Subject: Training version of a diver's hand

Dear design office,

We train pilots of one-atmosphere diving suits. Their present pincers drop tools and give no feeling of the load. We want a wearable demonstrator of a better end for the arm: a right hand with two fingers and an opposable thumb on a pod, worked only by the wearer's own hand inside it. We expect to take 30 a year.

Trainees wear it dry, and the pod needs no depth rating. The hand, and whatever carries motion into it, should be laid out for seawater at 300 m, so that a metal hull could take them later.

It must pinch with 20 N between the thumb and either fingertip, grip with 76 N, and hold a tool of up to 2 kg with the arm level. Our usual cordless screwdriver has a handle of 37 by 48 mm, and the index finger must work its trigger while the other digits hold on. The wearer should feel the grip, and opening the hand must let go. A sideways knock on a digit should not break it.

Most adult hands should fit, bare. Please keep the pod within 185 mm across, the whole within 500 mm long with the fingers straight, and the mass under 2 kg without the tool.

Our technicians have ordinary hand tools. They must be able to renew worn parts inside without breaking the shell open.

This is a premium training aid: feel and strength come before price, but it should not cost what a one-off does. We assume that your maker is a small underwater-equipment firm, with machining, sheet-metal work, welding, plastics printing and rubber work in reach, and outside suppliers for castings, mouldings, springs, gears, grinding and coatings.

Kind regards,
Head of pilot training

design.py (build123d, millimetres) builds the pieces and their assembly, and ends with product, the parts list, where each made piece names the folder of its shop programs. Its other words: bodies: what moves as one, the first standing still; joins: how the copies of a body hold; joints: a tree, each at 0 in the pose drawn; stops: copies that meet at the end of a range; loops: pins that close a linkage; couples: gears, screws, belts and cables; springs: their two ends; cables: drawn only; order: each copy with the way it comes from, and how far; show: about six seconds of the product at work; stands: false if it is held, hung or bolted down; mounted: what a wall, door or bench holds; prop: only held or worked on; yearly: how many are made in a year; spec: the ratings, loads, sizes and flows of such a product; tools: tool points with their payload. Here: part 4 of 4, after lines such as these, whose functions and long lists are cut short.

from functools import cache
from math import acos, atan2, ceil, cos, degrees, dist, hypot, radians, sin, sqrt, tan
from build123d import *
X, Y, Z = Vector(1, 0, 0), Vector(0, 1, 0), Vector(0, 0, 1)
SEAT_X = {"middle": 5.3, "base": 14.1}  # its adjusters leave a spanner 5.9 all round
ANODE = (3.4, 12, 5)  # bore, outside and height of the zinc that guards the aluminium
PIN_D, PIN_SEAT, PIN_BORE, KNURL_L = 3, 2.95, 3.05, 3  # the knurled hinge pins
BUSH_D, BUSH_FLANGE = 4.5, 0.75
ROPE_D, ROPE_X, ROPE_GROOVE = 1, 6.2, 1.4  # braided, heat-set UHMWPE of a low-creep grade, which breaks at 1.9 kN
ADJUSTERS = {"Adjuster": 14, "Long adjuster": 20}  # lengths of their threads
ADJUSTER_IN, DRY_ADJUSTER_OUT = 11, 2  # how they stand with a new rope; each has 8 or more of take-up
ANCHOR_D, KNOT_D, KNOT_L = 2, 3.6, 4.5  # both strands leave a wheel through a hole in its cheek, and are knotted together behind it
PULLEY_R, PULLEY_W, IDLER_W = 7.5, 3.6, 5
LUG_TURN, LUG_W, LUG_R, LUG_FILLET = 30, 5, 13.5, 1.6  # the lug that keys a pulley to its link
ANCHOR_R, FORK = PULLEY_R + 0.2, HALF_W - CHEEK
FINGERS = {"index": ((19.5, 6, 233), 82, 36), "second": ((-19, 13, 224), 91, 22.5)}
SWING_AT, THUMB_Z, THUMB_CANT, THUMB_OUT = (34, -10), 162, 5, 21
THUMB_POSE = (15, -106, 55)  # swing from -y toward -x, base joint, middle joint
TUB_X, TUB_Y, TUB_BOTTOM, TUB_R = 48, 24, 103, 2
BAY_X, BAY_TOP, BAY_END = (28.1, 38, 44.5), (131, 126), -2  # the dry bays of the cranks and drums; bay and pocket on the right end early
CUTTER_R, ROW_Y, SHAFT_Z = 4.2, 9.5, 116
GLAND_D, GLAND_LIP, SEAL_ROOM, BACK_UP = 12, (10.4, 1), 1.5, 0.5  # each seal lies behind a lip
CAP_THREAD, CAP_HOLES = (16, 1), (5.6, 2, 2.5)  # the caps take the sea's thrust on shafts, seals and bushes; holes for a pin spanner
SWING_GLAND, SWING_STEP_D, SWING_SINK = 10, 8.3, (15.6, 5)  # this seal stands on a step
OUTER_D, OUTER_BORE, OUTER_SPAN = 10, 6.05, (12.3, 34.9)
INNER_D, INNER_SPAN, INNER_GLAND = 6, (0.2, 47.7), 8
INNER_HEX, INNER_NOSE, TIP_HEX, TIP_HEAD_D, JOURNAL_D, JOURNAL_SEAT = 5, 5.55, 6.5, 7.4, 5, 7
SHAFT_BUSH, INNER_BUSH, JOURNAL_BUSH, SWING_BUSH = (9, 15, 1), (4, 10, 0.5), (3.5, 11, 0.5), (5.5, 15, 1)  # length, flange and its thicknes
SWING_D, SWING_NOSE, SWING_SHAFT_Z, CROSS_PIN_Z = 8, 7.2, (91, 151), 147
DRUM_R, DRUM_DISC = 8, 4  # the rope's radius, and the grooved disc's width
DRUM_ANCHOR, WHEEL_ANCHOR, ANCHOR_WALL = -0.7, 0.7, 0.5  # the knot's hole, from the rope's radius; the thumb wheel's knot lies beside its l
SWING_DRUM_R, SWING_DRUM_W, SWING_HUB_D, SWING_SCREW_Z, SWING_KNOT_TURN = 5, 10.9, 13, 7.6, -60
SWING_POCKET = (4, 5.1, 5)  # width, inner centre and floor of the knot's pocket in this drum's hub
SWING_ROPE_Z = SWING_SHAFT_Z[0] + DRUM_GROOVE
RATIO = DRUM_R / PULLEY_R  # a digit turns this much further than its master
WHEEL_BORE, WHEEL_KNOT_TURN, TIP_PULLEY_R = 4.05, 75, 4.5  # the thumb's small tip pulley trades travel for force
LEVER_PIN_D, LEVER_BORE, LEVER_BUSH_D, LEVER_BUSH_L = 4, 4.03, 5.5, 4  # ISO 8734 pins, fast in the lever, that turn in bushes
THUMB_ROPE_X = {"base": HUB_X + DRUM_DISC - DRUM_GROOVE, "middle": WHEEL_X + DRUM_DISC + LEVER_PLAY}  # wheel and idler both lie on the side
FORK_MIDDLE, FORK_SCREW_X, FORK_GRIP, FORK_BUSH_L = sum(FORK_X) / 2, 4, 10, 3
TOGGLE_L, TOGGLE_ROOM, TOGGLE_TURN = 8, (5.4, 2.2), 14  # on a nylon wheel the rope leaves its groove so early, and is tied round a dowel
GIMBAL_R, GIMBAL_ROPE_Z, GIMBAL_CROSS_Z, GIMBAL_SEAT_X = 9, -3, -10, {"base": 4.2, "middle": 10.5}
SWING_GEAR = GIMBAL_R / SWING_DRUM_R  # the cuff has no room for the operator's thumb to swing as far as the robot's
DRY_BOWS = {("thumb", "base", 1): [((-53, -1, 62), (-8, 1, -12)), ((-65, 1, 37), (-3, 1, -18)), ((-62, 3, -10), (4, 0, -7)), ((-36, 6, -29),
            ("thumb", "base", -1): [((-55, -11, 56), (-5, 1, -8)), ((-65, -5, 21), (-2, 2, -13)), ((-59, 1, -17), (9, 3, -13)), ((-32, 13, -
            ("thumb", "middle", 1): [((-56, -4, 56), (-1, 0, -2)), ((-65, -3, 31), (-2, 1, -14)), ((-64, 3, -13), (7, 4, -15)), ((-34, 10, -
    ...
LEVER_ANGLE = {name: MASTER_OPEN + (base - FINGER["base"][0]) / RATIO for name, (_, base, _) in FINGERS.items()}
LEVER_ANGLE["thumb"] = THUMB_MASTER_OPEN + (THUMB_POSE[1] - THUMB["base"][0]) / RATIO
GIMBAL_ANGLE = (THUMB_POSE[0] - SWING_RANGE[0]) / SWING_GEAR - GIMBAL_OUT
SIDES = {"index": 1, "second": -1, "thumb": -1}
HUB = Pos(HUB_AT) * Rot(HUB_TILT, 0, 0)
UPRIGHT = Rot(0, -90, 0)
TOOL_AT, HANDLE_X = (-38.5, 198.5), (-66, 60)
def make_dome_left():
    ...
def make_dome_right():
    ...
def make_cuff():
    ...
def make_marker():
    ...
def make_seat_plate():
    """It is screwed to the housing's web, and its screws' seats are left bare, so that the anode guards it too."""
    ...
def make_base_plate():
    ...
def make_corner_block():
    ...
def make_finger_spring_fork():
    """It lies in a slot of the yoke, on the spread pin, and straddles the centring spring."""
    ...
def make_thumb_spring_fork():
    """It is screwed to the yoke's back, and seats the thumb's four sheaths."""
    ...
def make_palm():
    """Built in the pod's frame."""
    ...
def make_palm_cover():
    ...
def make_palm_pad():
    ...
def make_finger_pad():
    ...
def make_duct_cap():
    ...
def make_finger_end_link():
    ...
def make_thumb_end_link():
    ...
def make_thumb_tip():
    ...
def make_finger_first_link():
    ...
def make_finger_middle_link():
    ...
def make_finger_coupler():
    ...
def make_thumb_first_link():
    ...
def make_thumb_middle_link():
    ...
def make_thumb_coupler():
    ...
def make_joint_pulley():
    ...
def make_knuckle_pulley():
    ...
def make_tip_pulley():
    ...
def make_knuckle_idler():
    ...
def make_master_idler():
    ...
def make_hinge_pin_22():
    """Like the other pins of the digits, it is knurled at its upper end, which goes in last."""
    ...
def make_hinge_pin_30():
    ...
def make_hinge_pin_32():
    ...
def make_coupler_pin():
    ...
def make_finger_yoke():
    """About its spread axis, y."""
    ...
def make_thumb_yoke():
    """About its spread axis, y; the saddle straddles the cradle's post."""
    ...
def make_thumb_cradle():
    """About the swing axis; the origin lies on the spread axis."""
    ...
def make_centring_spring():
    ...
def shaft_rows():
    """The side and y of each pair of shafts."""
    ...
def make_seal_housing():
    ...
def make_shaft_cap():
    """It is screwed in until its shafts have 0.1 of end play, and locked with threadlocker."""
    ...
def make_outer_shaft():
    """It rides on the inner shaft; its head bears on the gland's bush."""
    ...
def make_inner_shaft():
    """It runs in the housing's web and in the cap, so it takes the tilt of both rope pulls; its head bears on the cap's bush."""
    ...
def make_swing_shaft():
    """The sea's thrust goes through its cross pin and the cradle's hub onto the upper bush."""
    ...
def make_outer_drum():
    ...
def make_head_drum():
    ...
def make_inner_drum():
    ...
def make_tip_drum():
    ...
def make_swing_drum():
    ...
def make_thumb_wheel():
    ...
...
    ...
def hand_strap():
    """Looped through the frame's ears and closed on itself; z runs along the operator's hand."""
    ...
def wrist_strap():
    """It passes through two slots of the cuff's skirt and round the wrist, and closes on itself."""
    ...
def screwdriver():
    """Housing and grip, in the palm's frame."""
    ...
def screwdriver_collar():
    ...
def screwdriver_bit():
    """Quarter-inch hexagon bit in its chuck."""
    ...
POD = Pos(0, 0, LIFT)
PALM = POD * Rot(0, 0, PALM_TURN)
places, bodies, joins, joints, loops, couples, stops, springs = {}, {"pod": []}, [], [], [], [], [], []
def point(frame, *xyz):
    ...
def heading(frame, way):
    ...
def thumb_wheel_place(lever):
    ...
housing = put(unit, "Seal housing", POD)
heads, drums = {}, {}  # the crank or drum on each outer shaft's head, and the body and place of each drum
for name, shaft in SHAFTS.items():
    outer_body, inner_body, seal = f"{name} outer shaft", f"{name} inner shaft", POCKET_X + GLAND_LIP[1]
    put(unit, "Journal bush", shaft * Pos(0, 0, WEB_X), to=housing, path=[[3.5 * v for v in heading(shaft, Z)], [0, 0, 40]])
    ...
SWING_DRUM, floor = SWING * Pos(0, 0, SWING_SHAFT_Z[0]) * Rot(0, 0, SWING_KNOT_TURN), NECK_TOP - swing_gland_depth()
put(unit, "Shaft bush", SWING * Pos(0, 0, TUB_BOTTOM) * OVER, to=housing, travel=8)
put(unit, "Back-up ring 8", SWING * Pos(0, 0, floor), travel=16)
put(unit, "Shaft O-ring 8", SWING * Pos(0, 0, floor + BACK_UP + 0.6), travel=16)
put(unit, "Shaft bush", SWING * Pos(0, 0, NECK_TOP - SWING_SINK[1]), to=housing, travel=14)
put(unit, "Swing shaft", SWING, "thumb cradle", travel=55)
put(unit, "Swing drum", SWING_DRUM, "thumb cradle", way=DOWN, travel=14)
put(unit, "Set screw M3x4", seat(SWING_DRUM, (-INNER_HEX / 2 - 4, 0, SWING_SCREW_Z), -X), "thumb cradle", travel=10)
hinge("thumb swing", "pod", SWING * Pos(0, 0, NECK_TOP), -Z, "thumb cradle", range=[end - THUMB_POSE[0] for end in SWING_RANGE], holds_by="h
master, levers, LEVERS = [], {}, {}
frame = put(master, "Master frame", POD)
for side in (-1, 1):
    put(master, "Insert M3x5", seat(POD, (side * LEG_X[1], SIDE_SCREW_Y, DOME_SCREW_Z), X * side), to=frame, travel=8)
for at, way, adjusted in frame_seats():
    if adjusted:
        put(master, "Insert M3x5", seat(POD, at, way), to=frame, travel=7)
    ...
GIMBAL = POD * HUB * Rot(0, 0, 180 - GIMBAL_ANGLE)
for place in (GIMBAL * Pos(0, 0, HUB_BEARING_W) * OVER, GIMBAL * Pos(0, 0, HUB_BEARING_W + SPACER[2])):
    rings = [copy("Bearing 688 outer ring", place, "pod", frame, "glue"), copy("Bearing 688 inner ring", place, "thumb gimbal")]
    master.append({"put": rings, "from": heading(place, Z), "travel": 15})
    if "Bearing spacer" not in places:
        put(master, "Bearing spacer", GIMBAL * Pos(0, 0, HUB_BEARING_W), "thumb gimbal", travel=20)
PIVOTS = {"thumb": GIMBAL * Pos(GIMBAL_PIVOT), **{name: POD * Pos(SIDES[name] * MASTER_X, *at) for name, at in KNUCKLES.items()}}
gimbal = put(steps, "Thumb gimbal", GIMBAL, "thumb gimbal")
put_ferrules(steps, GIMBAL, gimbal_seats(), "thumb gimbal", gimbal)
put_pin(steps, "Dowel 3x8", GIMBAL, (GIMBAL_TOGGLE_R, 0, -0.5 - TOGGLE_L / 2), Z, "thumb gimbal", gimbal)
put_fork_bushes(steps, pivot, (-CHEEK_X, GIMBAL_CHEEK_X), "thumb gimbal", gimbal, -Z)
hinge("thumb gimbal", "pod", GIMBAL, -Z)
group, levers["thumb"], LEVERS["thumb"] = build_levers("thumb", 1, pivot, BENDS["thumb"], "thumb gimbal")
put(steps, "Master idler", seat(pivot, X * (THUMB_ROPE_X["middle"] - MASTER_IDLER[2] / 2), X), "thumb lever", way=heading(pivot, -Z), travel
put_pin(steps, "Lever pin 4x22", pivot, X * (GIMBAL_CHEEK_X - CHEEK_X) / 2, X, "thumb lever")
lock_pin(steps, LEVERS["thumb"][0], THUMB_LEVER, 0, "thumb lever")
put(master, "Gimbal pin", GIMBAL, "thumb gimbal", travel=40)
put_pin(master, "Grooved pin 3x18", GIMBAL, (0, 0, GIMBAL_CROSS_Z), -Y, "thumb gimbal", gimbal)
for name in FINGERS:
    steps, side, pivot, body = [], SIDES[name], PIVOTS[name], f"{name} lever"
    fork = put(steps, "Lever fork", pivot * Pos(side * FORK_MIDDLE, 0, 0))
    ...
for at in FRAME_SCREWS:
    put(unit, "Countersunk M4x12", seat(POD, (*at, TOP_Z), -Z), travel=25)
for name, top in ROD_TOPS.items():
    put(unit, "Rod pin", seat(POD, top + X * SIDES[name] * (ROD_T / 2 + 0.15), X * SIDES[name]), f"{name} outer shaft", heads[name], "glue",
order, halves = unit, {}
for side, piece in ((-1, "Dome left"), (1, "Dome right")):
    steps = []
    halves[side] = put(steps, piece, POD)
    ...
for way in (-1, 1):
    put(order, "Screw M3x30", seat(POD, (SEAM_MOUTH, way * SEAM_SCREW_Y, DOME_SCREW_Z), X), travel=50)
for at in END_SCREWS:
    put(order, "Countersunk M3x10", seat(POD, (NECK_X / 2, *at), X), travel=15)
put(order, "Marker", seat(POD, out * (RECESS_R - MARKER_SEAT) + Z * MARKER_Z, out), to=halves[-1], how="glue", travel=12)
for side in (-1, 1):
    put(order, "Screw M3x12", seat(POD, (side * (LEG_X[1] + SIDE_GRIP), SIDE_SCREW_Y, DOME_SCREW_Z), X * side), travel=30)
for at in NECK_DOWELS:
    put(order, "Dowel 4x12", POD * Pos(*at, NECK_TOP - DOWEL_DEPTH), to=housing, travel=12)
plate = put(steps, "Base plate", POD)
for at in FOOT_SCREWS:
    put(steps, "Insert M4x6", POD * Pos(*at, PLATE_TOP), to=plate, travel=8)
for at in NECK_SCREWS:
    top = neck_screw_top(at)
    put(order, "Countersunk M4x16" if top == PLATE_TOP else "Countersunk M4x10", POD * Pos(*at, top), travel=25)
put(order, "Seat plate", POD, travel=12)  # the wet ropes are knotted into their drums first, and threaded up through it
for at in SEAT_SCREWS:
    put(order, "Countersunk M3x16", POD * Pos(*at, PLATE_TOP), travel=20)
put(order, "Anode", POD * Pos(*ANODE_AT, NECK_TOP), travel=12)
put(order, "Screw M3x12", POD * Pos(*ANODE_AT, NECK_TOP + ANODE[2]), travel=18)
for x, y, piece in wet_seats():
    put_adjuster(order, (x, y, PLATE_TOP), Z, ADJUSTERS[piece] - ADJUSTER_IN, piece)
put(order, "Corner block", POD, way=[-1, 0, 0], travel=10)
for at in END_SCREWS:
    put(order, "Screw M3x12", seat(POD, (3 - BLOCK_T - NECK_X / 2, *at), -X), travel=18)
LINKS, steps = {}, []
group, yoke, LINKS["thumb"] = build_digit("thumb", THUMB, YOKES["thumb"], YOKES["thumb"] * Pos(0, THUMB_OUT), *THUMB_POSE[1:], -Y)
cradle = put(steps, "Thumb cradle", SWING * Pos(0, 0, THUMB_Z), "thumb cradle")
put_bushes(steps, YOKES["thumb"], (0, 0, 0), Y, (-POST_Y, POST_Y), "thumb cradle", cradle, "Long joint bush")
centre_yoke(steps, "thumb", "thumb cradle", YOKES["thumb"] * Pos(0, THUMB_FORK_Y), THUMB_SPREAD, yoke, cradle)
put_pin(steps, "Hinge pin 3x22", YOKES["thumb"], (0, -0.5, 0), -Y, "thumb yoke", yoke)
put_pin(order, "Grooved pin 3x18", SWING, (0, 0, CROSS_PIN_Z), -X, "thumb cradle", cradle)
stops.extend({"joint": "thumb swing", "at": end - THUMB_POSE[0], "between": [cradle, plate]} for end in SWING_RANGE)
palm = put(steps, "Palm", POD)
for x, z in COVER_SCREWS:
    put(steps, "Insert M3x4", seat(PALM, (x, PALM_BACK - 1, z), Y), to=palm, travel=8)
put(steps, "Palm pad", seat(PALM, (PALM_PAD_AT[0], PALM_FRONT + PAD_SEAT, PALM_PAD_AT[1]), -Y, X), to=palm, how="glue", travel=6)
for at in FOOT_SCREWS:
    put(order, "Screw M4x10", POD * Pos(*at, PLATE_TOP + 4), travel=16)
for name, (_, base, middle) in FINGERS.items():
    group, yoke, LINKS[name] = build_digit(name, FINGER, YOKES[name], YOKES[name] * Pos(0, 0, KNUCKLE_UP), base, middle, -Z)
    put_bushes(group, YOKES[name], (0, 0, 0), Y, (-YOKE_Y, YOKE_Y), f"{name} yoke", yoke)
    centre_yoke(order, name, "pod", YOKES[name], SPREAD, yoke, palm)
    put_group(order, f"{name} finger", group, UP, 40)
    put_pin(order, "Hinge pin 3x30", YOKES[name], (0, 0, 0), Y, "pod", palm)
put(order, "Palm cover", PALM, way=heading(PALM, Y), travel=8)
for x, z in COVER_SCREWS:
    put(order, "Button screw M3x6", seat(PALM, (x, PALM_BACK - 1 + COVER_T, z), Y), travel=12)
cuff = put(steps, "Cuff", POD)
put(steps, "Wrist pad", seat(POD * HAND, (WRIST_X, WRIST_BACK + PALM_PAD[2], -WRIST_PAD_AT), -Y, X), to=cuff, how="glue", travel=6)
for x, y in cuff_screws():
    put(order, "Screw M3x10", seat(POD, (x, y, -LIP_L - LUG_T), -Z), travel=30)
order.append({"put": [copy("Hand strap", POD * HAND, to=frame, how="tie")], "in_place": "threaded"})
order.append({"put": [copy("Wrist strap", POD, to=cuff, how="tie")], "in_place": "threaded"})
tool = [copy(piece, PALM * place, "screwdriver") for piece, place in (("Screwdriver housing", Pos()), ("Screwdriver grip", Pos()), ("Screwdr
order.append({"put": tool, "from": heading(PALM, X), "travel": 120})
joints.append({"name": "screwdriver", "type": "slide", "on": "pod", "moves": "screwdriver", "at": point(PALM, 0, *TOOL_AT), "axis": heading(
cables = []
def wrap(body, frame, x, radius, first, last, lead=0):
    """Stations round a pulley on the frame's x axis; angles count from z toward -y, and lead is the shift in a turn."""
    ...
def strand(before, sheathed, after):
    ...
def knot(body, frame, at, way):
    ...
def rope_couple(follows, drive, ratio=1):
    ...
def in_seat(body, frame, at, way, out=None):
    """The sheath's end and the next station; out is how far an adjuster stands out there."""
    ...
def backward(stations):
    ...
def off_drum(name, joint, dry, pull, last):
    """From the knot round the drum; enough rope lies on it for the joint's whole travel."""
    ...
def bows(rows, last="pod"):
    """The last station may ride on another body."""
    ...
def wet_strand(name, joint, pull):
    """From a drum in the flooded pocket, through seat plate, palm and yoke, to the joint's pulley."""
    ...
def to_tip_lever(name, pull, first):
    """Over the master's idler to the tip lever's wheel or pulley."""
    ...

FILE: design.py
def finger_master_strand(name, pull):
    """A short sheath leads it from the top plate, behind the operator's fingers, to the frame's head."""
    (top, down, last), (low, up, first) = top_seat(name, "middle", pull), leg_seat(name, pull)
    sheathed = in_seat("pod", POD, top, down, DRY_ADJUSTER_OUT) + bows(DRY_BOWS[name, "middle", pull]) + backward(in_seat("pod", POD, low, up))
    strand(off_drum(name, "middle", True, pull, last), sheathed, to_tip_lever(name, pull, first))


def thumb_master_strand(joint, pull):
    """One long bow leads it down the frame's left leg, and under the palm rest to the gimbal."""
    base, (top, down, last), (low, up, first) = joint == "base", top_seat("thumb", joint, pull), gimbal_seat(joint, pull)
    sheathed = in_seat("pod", POD, top, down, DRY_ADJUSTER_OUT) + bows(DRY_BOWS["thumb", joint, pull], "thumb gimbal") + backward(in_seat("thumb gimbal", GIMBAL, low, up))
    first -= 360 * (pull < 0)
    after = wrap("thumb lever", PIVOTS["thumb"], THUMB_ROPE_X[joint], DRUM_R, first, LEVER_ANGLE["thumb"] - WHEEL_KNOT_TURN) if base else to_tip_lever("thumb", pull, first)
    strand(off_drum("thumb", joint, True, pull, last), sheathed, after)


def swing_strand(pull):
    """From the swing drum down the frame's right leg to the gimbal's wheel."""
    (top, out, last), (low, away, first) = swing_seat(pull), hub_seat(pull)
    start = SWING_KNOT_TURN - THUMB_POSE[0]
    before = wrap("thumb cradle", POD * Pos(*SWING_AT, SWING_ROPE_Z) * UPRIGHT, pull * ROPE_D / 2, SWING_DRUM_R, start, start + pull * ((last - start) * pull % 360))
    sheathed = in_seat("pod", POD, top, out) + bows(DRY_BOWS["thumb", "swing", pull]) + backward(in_seat("pod", POD, low, away, DRY_ADJUSTER_OUT))
    after = wrap("thumb gimbal", POD * HUB * Pos(0, 0, GIMBAL_ROPE_Z) * UPRIGHT, 0, GIMBAL_R, first, first + pull * ((-GIMBAL_ANGLE - first) * pull % 360 - TOGGLE_TURN))
    strand(before, sheathed, after)


for pull in (1, -1):
    for joint in SEAT_X:
        for name in SIDES:
            wet_strand(name, joint, pull)
        thumb_master_strand(joint, pull)
    for name in FINGERS:
        finger_master_strand(name, pull)
    swing_strand(pull)
for body, place in drums.values():
    knot(body, place, (DRUM_R + DRUM_ANCHOR, 0, DRUM_DISC), Z)
knot("thumb cradle", SWING_DRUM, (SWING_POCKET[1], 0, SWING_POCKET[2]), Z)
knot("thumb lever", thumb_wheel_place(LEVERS["thumb"][0]), (DRUM_R + WHEEL_ANCHOR, 0, DRUM_DISC), Z)
knot("thumb tip lever", LEVERS["thumb"][1] * Rot(-LUG_TURN, 0, 0), (THUMB_ROPE_X["middle"] + PULLEY_W / 2, 0, TIP_PULLEY_R + ANCHOR_R - PULLEY_R), X)
for name, links in LINKS.items():
    for link, place, x in zip(("first", "middle"), links, (ROPE_X + (PULLEY_W + KNOT_D) / 2, 0.15 - ROPE_X - (PULLEY_W + KNOT_D) / 2)):
        knot(f"{name} {link} link", place * Rot(-LUG_TURN, 0, 0), (x, -KNOT_L / 2, ANCHOR_R), Y)
for name in SIDES:
    rope_couple(f"{name} outer shaft", "thumb base" if name == "thumb" else f"{name} knuckle", 1 / RATIO)
    rope_couple(f"{name} inner shaft", f"{name} middle", 1 / RATIO)
    rope_couple(f"{name} tip lever", f"{name} inner shaft", DRUM_R / TIP_PULLEY_R if name == "thumb" else 1)
rope_couple("thumb lever", "thumb outer shaft")
rope_couple("thumb gimbal", "thumb swing", 1 / SWING_GEAR)

OPEN = {"index knuckle": -75, "index middle": -30, "second knuckle": -84, "second middle": -15, "thumb swing": 0, "thumb base": 0, "thumb middle": -45}
FLAT_HAND = {"thumb swing": -70, "thumb base": 12}
PINCH_INDEX = {"thumb swing": -36, "thumb base": 48, "thumb middle": -31, "index knuckle": 5.1, "index middle": -29}
PINCH_SECOND = {"thumb swing": 0, "thumb base": 49, "thumb middle": -37, "index knuckle": -70, "second knuckle": -17, "second middle": -5.5}
show = [{"move": move, "seconds": seconds} for move, seconds in (
    (OPEN, 0.8), ({"screwdriver": 150}, 0.5), (FLAT_HAND, 0.8), (PINCH_INDEX, 0.9), (PINCH_SECOND, 0.9), (OPEN, 0.7), ({"screwdriver": 0}, 0.5), (dict.fromkeys(OPEN, 0), 0.9))]

if __name__ == "__main__":

    def at(piece, shape):
        return [place * shape for place in places[piece]]

    assembly = Compound(children=[
        *at("Dome left", make_dome_left()),  # Dome left
        *at("Dome right", make_dome_right()),  # Dome right
        *at("Cuff", make_cuff()),  # Cuff
        *at("Marker", make_marker()),  # Marker
        *at("Base plate", make_base_plate()),  # Base plate
        *at("Corner block", make_corner_block()),  # Corner block
        *at("Palm", make_palm()),  # Palm
        *at("Palm cover", make_palm_cover()),  # Palm cover
        *at("Finger yoke", make_finger_yoke()),  # Finger yoke
        *at("Finger first link", make_finger_first_link()),  # Finger first link
        *at("Finger middle link", make_finger_middle_link()),  # Finger middle link
        *at("Finger end link", make_finger_end_link()),  # Finger end link
        *at("Duct cap", make_duct_cap()),  # Duct cap
        *at("Blue duct cap", make_duct_cap()),  # Blue duct cap
        *at("Thumb cradle", make_thumb_cradle()),  # Thumb cradle
        *at("Thumb yoke", make_thumb_yoke()),  # Thumb yoke
        *at("Thumb first link", make_thumb_first_link()),  # Thumb first link
        *at("Thumb middle link", make_thumb_middle_link()),  # Thumb middle link
        *at("Thumb end link", make_thumb_end_link()),  # Thumb end link
        *at("Thumb tip", make_thumb_tip()),  # Thumb tip
        *at("Finger pad", make_finger_pad()),  # Finger pad
        *at("Palm pad", make_palm_pad()),  # Palm pad
        *at("Wrist pad", make_palm_pad()),  # Wrist pad
        *at("Finger coupler", make_finger_coupler()),  # Finger coupler
        *at("Thumb coupler", make_thumb_coupler()),  # Thumb coupler
        *at("Joint pulley", make_joint_pulley()),  # Joint pulley
        *at("Knuckle idler", make_knuckle_idler()),  # Knuckle idler
        *at("Centring spring", make_centring_spring()),  # Centring spring
        *at("Seal housing", make_seal_housing()),  # Seal housing
        *at("Seat plate", make_seat_plate()),  # Seat plate
        *at("Outer shaft", make_outer_shaft()),  # Outer shaft
        *at("Inner shaft", make_inner_shaft()),  # Inner shaft
        *at("Swing shaft", make_swing_shaft()),  # Swing shaft
        *at("Outer drum", make_outer_drum()),  # Outer drum
        *at("Inner drum", make_inner_drum()),  # Inner drum
        *at("Crank", make_crank()),  # Crank
        *at("Hinge pin 3x22", make_hinge_pin_22()),  # Hinge pin 3x22
        *at("Hinge pin 3x30", make_hinge_pin_30()),  # Hinge pin 3x30
        *at("Coupler pin 2.5x10", make_coupler_pin()),  # Coupler pin 2.5x10
        *at("Push rod", make_push_rod()),  # Push rod
        *at("Rod pin", make_rod_pin()),  # Rod pin
        *at("Master frame", make_master_frame()),  # Master frame
        *at("Thumb gimbal", make_thumb_gimbal()),  # Thumb gimbal
        *at("Knuckle lever", make_knuckle_lever()),  # Knuckle lever
        *at("Thumb lever", make_thumb_lever()),  # Thumb lever
        *at("Thumb wheel", make_thumb_wheel()),  # Thumb wheel
        *at("Gimbal pin", make_gimbal_pin()),  # Gimbal pin
        *at("Tip lever", make_tip_lever()),  # Tip lever
        *at("Thumb tip lever", make_thumb_tip_lever()),  # Thumb tip lever
        *at("Tip lever with loop", make_tip_lever_with_loop()),  # Tip lever with loop
        *at("Finger ring", make_finger_ring()),  # Finger ring
        *at("Finger loop", make_finger_loop()),  # Finger loop
        *at("Master idler", make_master_idler()),  # Master idler
        *at("Bearing spacer", make_bearing_spacer()),  # Bearing spacer
        *at("Knuckle pulley", make_knuckle_pulley()),  # Knuckle pulley

        *at("Tip pulley", make_tip_pulley()),  # Tip pulley
        *at("Finger spring fork", make_finger_spring_fork()),  # Finger spring fork
        *at("Thumb spring fork", make_thumb_spring_fork()),  # Thumb spring fork
        *at("Shaft cap", make_shaft_cap()),  # Shaft cap
        *at("Head drum", make_head_drum()),  # Head drum
        *at("Tip drum", make_tip_drum()),  # Tip drum
        *at("Swing drum", make_swing_drum()),  # Swing drum
        *at("Hinge pin 4x32", make_hinge_pin_32()),  # Hinge pin 4x32
        *at("Lever fork", make_lever_fork()),  # Lever fork
        *at("Thumb ring", make_thumb_ring()),  # Thumb ring
        *at("Screw M3x10", screw("ISO4762", 3, 10)),  # Screw M3x10
        *at("Screw M3x12", screw("ISO4762", 3, 12)),  # Screw M3x12
        *at("Screw M3x30", screw("ISO4762", 3, 30)),  # Screw M3x30
        *at("Screw M4x10", screw("ISO4762", 4, 10)),  # Screw M4x10
        *at("Countersunk M4x12", screw("ISO10642", 4, 12)),  # Countersunk M4x12
        *at("Countersunk M4x10", screw("ISO10642", 4, 10)),  # Countersunk M4x10
        *at("Set screw M3x3", screw("ISO4026", 3, 3)),  # Set screw M3x3
        *at("Button screw M3x6", screw("ISO7380", 3, 6)),  # Button screw M3x6
        *at("Countersunk M4x16", screw("ISO10642", 4, 16)),  # Countersunk M4x16
        *at("Set screw M3x4", screw("ISO4026", 3, 4)),  # Set screw M3x4
        *at("Insert M3x4", ring(3, 4, -4, 0)),  # Insert M3x4
        *at("Insert M3x5", ring(3, 4, -5, 0)),  # Insert M3x5
        *at("Insert M4x6", ring(4, 5, -6, 0)),  # Insert M4x6
        *at("Dowel 2.5x14", dowel(2.5, 14)),  # Dowel 2.5x14
        *at("Dowel 3x8", dowel(3, 8)),  # Dowel 3x8
        *at("Lever pin 4x14", dowel(LEVER_PIN_D, 14)),  # Lever pin 4x14
        *at("Lever pin 4x22", dowel(LEVER_PIN_D, 22)),  # Lever pin 4x22
        *at("Grooved pin 3x18", dowel(PIN_D, 18)),  # Grooved pin 3x18
        *at("Bearing 688 inner ring", ring(8, 10.6, 0, 5)),  # Bearing 688 inner ring
        *at("Bearing 688 outer ring", ring(10.7, 16, 0, 5)),  # Bearing 688 outer ring
        *at("Joint bush", bush(PIN_D, BUSH_D, 3, 7.5, BUSH_FLANGE)),  # Joint bush
        *at("Long joint bush", bush(PIN_D, BUSH_D, 5, 7.5, BUSH_FLANGE)),  # Long joint bush
        *at("Lever bush", bush(LEVER_PIN_D, LEVER_BUSH_D, LEVER_BUSH_L, 9.5, BUSH_FLANGE)),  # Lever bush
        *at("Shaft bush", bush(SWING_D, SWING_GLAND, *SWING_BUSH)),  # Shaft bush
        *at("Shaft O-ring 8", o_ring(SWING_D, 1.2)),  # Shaft O-ring 8
        *at("Back-up ring 8", ring(SWING_D, SWING_GLAND, 0, BACK_UP)),  # Back-up ring 8
        *at("Ferrule", ferrule()),  # Ferrule
        *at("Screw M3x8", screw("ISO4762", 3, 8)),  # Screw M3x8
        *at("Countersunk M3x10", screw("ISO10642", 3, 10)),  # Countersunk M3x10
        *at("Countersunk M3x16", screw("ISO10642", 3, 16)),  # Countersunk M3x16
        *at("Screw M4x16", screw("ISO4762", 4, 16)),  # Screw M4x16
        *at("Dowel 4x12", dowel(4, 12)),  # Dowel 4x12
        *at("Lever pin 4x16", dowel(LEVER_PIN_D, 16)),  # Lever pin 4x16
        *at("Lever pin 4x20", dowel(LEVER_PIN_D, 20)),  # Lever pin 4x20
        *at("Fork bush", bush(LEVER_PIN_D, LEVER_BUSH_D, FORK_BUSH_L, 8.5, BUSH_FLANGE)),  # Fork bush
        *at("Gland bush", bush(OUTER_D, GLAND_D, *SHAFT_BUSH)),  # Gland bush
        *at("Inner bush", bush(INNER_D, INNER_GLAND, *INNER_BUSH)),  # Inner bush
        *at("Journal bush", bush(JOURNAL_D, JOURNAL_SEAT, *JOURNAL_BUSH)),  # Journal bush
        *at("Shaft O-ring 10", o_ring(OUTER_D, 1.2)),  # Shaft O-ring 10
        *at("Shaft O-ring 6", o_ring(INNER_D, 1.2)),  # Shaft O-ring 6
        *at("Back-up ring 10", ring(OUTER_D, GLAND_D, 0, BACK_UP)),  # Back-up ring 10
        *at("Back-up ring 6", ring(INNER_D, INNER_GLAND, 0, BACK_UP)),  # Back-up ring 6
        *at("Adjuster", adjuster(ADJUSTERS["Adjuster"])),  # Adjuster
        *at("Long adjuster", adjuster(ADJUSTERS["Long adjuster"])),  # Long adjuster
        *at("Knot plug", knot_plug()),  # Knot plug
        *at("Anode", ring(*ANODE[:2], 0, ANODE[2])),  # Anode
        *at("Hand strap", hand_strap()),  # Hand strap
        *at("Wrist strap", wrist_strap()),  # Wrist strap
        *at("Screwdriver housing", screwdriver()[0]),  # Screwdriver housing
        *at("Screwdriver grip", screwdriver()[1]),  # Screwdriver grip
        *at("Screwdriver collar", screwdriver_collar()),  # Screwdriver collar
        *at("Screwdriver bit", screwdriver_bit()),  # Screwdriver bit
    ])


def made(folder, material, finish, **more):
    return {"folder": folder, "material": material, "finish": finish, **more}


def bought_adjuster(length):
    thread = {"male": True, "d": 3, "pitch": 0.5, "from": [0, 0, 0], "to": [0, 0, -length]}
    return {"bought": f"M3 x {length} cable adjuster with hexagon head and locking patch", "material": "stainless steel 316", "finish": STEEL, "threads": [thread]}


def cap_thread(male, start, end):
    return {"male": male, "d": CAP_THREAD[0], "pitch": CAP_THREAD[1], "from": start, "to": end}


PINCH_FORCE, GRIP_FORCE = 20, 76
WHITE, STEEL, SCREWDRIVER = "#f1eee3 plastic", "stainless steel", "cordless screwdriver 3.6 V"
product = {
    "name": "Three-digit diver's hand on a suit pod (wearable demonstrator, dry use only, no depth rating)",
    "yearly": 30,
    "pieces": {
        "Dome left": made("dome_left", "PETG", "black paint"),
        "Dome right": made("dome_right", "PETG", "black paint"),
        "Cuff": made("cuff", "PETG", "#e6e3e0 plastic"),
        "Marker": made("marker", "acrylic", "#a6e01e plastic"),
        "Base plate": made("base_plate", "PA12", WHITE),
        "Corner block": made("corner_block", "PA12", WHITE),
        "Palm": made("palm", "PA12", WHITE),
        "Palm cover": made("palm_cover", "PA12", WHITE),
        "Finger yoke": made("finger_yoke", "PA12", WHITE),
        "Finger first link": made("finger_first_link", "PA12", WHITE),
        "Finger middle link": made("finger_middle_link", "PA12", WHITE),
        "Finger end link": made("finger_end_link", "PA12", WHITE),
        "Duct cap": made("duct_cap", "PA12", WHITE),
        "Blue duct cap": made("duct_cap", "PA12", "#4a9be0 plastic"),
        "Thumb cradle": made("thumb_cradle", "PA12", WHITE),
        "Thumb yoke": made("thumb_yoke", "PA12", WHITE),
        "Thumb first link": made("thumb_first_link", "PA12", WHITE),
        "Thumb middle link": made("thumb_middle_link", "PA12", WHITE),
        "Thumb end link": made("thumb_end_link", "PA12", "#f2cf0c plastic"),
        "Thumb tip": made("thumb_tip", "rubber NBR", "#f2cf0c plastic"),
        "Finger pad": made("finger_pad", "rubber NBR", "#e8e4d8 plastic"),
        "Palm pad": made("palm_pad", "rubber NBR", "#e8e4d8 plastic"),
        "Wrist pad": made("palm_pad", "rubber NBR", "#e8e4d8 plastic"),
        "Finger coupler": made("finger_coupler", "phosphor bronze", "phosphor bronze"),
        "Thumb coupler": made("thumb_coupler", "phosphor bronze", "phosphor bronze"),
        "Joint pulley": made("joint_pulley", "phosphor bronze", "phosphor bronze"),
        "Knuckle idler": made("knuckle_idler", "acetal (POM)", WHITE),
        "Centring spring": made("centring_spring", "stainless steel 316", STEEL),
        "Seal housing": made("seal_housing", "aluminium 6061-T6", "black anodised aluminium",
                             threads=[cap_thread(False, [side * TUB_X, y, SHAFT_Z], [side * BAY_X[2], y, SHAFT_Z]) for side, y in shaft_rows().values()]),
        "Seat plate": made("seat_plate", "aluminium 6061-T6", "aluminium"),
        "Outer shaft": made("outer_shaft", "phosphor bronze", "phosphor bronze"),
        "Inner shaft": made("inner_shaft", "stainless steel 1.4462", STEEL),  # duplex, for the thumb's full torque on the 5 mm hexagon
        "Swing shaft": made("swing_shaft", "stainless steel 316", STEEL),
        "Outer drum": made("outer_drum", "phosphor bronze", "phosphor bronze"),
        "Inner drum": made("inner_drum", "phosphor bronze", "phosphor bronze"),
        "Crank": made("crank", "aluminium 7075-T6", "aluminium"),
        "Hinge pin 3x22": made("hinge_pin_22", "stainless steel 316", STEEL),
        "Hinge pin 3x30": made("hinge_pin_30", "stainless steel 316", STEEL),
        "Coupler pin 2.5x10": made("coupler_pin", "stainless steel 316", STEEL),
        "Push rod": made("push_rod", "stainless spring steel 301", STEEL),
        "Rod pin": made("rod_pin", "phosphor bronze", "phosphor bronze"),
        "Master frame": made("master_frame", "PA12", "grey plastic"),
        "Thumb gimbal": made("thumb_gimbal", "PA12", "grey plastic"),
        "Knuckle lever": made("knuckle_lever", "aluminium 7075-T6", "aluminium"),
        "Thumb lever": made("thumb_lever", "aluminium 7075-T6", "aluminium"),
        "Thumb wheel": made("thumb_wheel", "phosphor bronze", "phosphor bronze"),
        "Gimbal pin": made("gimbal_pin", "stainless steel 303", STEEL),
        "Tip lever": made("tip_lever", "PA12", "dark grey plastic"),
        "Thumb tip lever": made("thumb_tip_lever", "PA12", "dark grey plastic"),
        "Tip lever with loop": made("tip_lever_with_loop", "PA12", "dark grey plastic"),
        "Finger ring": made("finger_ring", "PA12", "dark grey plastic"),
        "Finger loop": made("finger_loop", "PA12", "dark grey plastic"),
        "Master idler": made("master_idler", "acetal (POM)", WHITE),
        "Bearing spacer": made("bearing_spacer", "stainless steel 303", STEEL),
        "Knuckle pulley": made("knuckle_pulley", "phosphor bronze", "phosphor bronze"),
        "Tip pulley": made("tip_pulley", "phosphor bronze", "phosphor bronze"),
        "Finger spring fork": made("finger_spring_fork", "stainless steel 316", STEEL),
        "Thumb spring fork": made("thumb_spring_fork", "stainless steel 316", STEEL),
        "Shaft cap": made("shaft_cap", "aluminium 6061-T6", "aluminium", threads=[cap_thread(True, [0, 0, TUB_X - BAY_X[2]], [0, 0, 0])]),
        "Head drum": made("head_drum", "phosphor bronze", "phosphor bronze"),
        "Tip drum": made("tip_drum", "phosphor bronze", "phosphor bronze"),
        "Swing drum": made("swing_drum", "phosphor bronze", "phosphor bronze"),
        "Hinge pin 4x32": made("hinge_pin_32", "stainless steel 316", STEEL),
        "Lever fork": made("lever_fork", "aluminium 6061-T6", "aluminium"),
        "Thumb ring": made("thumb_ring", "PA12", "dark grey plastic"),
        "Screw M3x10": {"bought": "ISO4762 M3x10", "finish": STEEL},
        "Screw M3x12": {"bought": "ISO4762 M3x12", "finish": STEEL},
        "Screw M3x30": {"bought": "ISO4762 M3x30", "finish": STEEL},
        "Screw M4x10": {"bought": "ISO4762 M4x10", "finish": STEEL},
        "Countersunk M4x12": {"bought": "ISO10642 M4x12", "finish": STEEL},
        "Countersunk M4x10": {"bought": "ISO10642 M4x10", "finish": STEEL},
        "Set screw M3x3": {"bought": "ISO4026 M3x3", "finish": STEEL},
        "Button screw M3x6": {"bought": "ISO7380 M3x6", "finish": STEEL},
        "Countersunk M4x16": {"bought": "ISO10642 M4x16", "finish": STEEL},
        "Set screw M3x4": {"bought": "ISO4026 M3x4", "finish": STEEL},
        "Insert M3x4": {"bought": "INSERT M3x4"},
        "Insert M3x5": {"bought": "INSERT M3x5"},
        "Insert M4x6": {"bought": "INSERT M4x6"},
        "Dowel 2.5x14": {"bought": "ISO2338 2.5x14", "finish": STEEL},
        "Dowel 3x8": {"bought": "ISO2338 3x8", "finish": STEEL},
        "Lever pin 4x14": {"bought": "hardened stainless dowel ISO 8734 4 x 14", "material": "stainless steel 420", "finish": STEEL},
        "Lever pin 4x22": {"bought": "hardened stainless dowel ISO 8734 4 x 22", "material": "stainless steel 420", "finish": STEEL},
        "Grooved pin 3x18": {"bought": "grooved pin ISO 8740 3 x 18", "material": "stainless steel 316", "finish": STEEL},
        "Bearing 688 inner ring": {"bought": "BEARING 688"},
        "Bearing 688 outer ring": {"bought": "BEARING 688"},
        "Joint bush": {"bought": "flanged plain bush 3 x 4.5 x 3", "material": "PTFE", "finish": WHITE, "grams": 0.1},
        "Long joint bush": {"bought": "flanged plain bush 3 x 4.5 x 5", "material": "PTFE", "finish": WHITE, "grams": 0.1},
        "Lever bush": {"bought": "flanged plain bush 4 x 5.5 x 4", "material": "PTFE", "finish": WHITE, "grams": 0.15},
        "Shaft bush": {"bought": "flanged plain bush 8 x 10 x 5.5", "material": "PTFE", "finish": WHITE, "grams": 0.5},
        "Shaft O-ring 8": {"bought": "ORING 8x1.2"},
        "Back-up ring 8": {"bought": "back-up ring 8 x 10 x 0.5", "material": "PTFE", "finish": WHITE},
        "Ferrule": {"bought": "collared sheath ferrule 4 x 3.5", "material": "stainless steel 316", "finish": STEEL},
        "Screw M3x8": {"bought": "ISO4762 M3x8", "finish": STEEL},
        "Countersunk M3x10": {"bought": "ISO10642 M3x10", "finish": STEEL},
        "Countersunk M3x16": {"bought": "ISO10642 M3x16", "finish": STEEL},
        "Screw M4x16": {"bought": "ISO4762 M4x16", "finish": STEEL},
        "Dowel 4x12": {"bought": "ISO2338 4x12", "finish": STEEL},
        "Lever pin 4x16": {"bought": "hardened stainless dowel ISO 8734 4 x 16", "material": "stainless steel 420", "finish": STEEL},
        "Lever pin 4x20": {"bought": "hardened stainless dowel ISO 8734 4 x 20", "material": "stainless steel 420", "finish": STEEL},
        "Fork bush": {"bought": "flanged bronze bush 4 x 5.5 x 3", "material": "phosphor bronze", "finish": "phosphor bronze"},
        "Gland bush": {"bought": "flanged plain bush 10 x 12 x 9", "material": "PTFE", "finish": WHITE, "grams": 0.6},
        "Inner bush": {"bought": "flanged plain bush 6 x 8 x 4", "material": "PTFE", "finish": WHITE, "grams": 0.15},
        "Journal bush": {"bought": "flanged plain bush 5 x 7 x 3.5", "material": "PTFE", "finish": WHITE, "grams": 0.15},
        "Shaft O-ring 10": {"bought": "ORING 10x1.2"},
        "Shaft O-ring 6": {"bought": "ORING 6x1.2"},
        "Back-up ring 10": {"bought": "back-up ring 10 x 12 x 0.5", "material": "PTFE", "finish": WHITE},
        "Back-up ring 6": {"bought": "back-up ring 6 x 8 x 0.5", "material": "PTFE", "finish": WHITE},
        "Adjuster": bought_adjuster(ADJUSTERS["Adjuster"]),
        "Long adjuster": bought_adjuster(ADJUSTERS["Long adjuster"]),
        "Knot plug": {"bought": "hollow nylon blanking plug 7", "material": "PA6", "finish": WHITE},
        "Anode": {"bought": "zinc anode 12 x 5", "material": "zinc", "finish": "zinc"},
        "Hand strap": {"bought": "hook-and-loop strap 16 x 250", "material": "fabric", "finish": "black plastic", "grams": 4},
        "Wrist strap": {"bought": "hook-and-loop strap 16 x 300", "material": "fabric", "finish": "black plastic", "grams": 5},
        "Screwdriver housing": {"bought": SCREWDRIVER, "prop": True, "material": "ABS", "finish": "#d42a14 plastic", "grams": 170},
        "Screwdriver grip": {"bought": SCREWDRIVER, "prop": True, "material": "ABS", "finish": "black plastic", "grams": 110},
        "Screwdriver collar": {"bought": SCREWDRIVER, "prop": True, "material": "ABS", "finish": "#26282c plastic", "grams": 55},
        "Screwdriver bit": {"bought": SCREWDRIVER, "prop": True, "material": "tool steel O1", "finish": "steel", "grams": 15},
    },
    "bodies": bodies,
    "joins": joins,
    "joints": joints,
    "stops": stops,
    "loops": loops,
    "couples": couples,
    "springs": springs,
    "cables": cables,
    "order": order,
    "show": show,
    "tools": [{"on": "Palm-1", "at": point(PALM, 0, *TOOL_AT), "payload_kg": 2}],
    "stands": False,
    "mounted": ["Cuff-1"],  # it is strapped to hand and wrist; the cuff is open, and has no coupling for a suit's arm
    "spec": {
        "grams": 1500,
        "loads": [{"on": "Palm pad-1", "newtons": GRIP_FORCE, "way": heading(PALM, Y)},
                  *({"on": tip, "newtons": PINCH_FORCE, "way": heading(LINKS[name][2], Y)} for name, tip in (("index", "Finger pad-1"), ("second", "Finger pad-2"), ("thumb", "Thumb tip-1")))],
    },
}
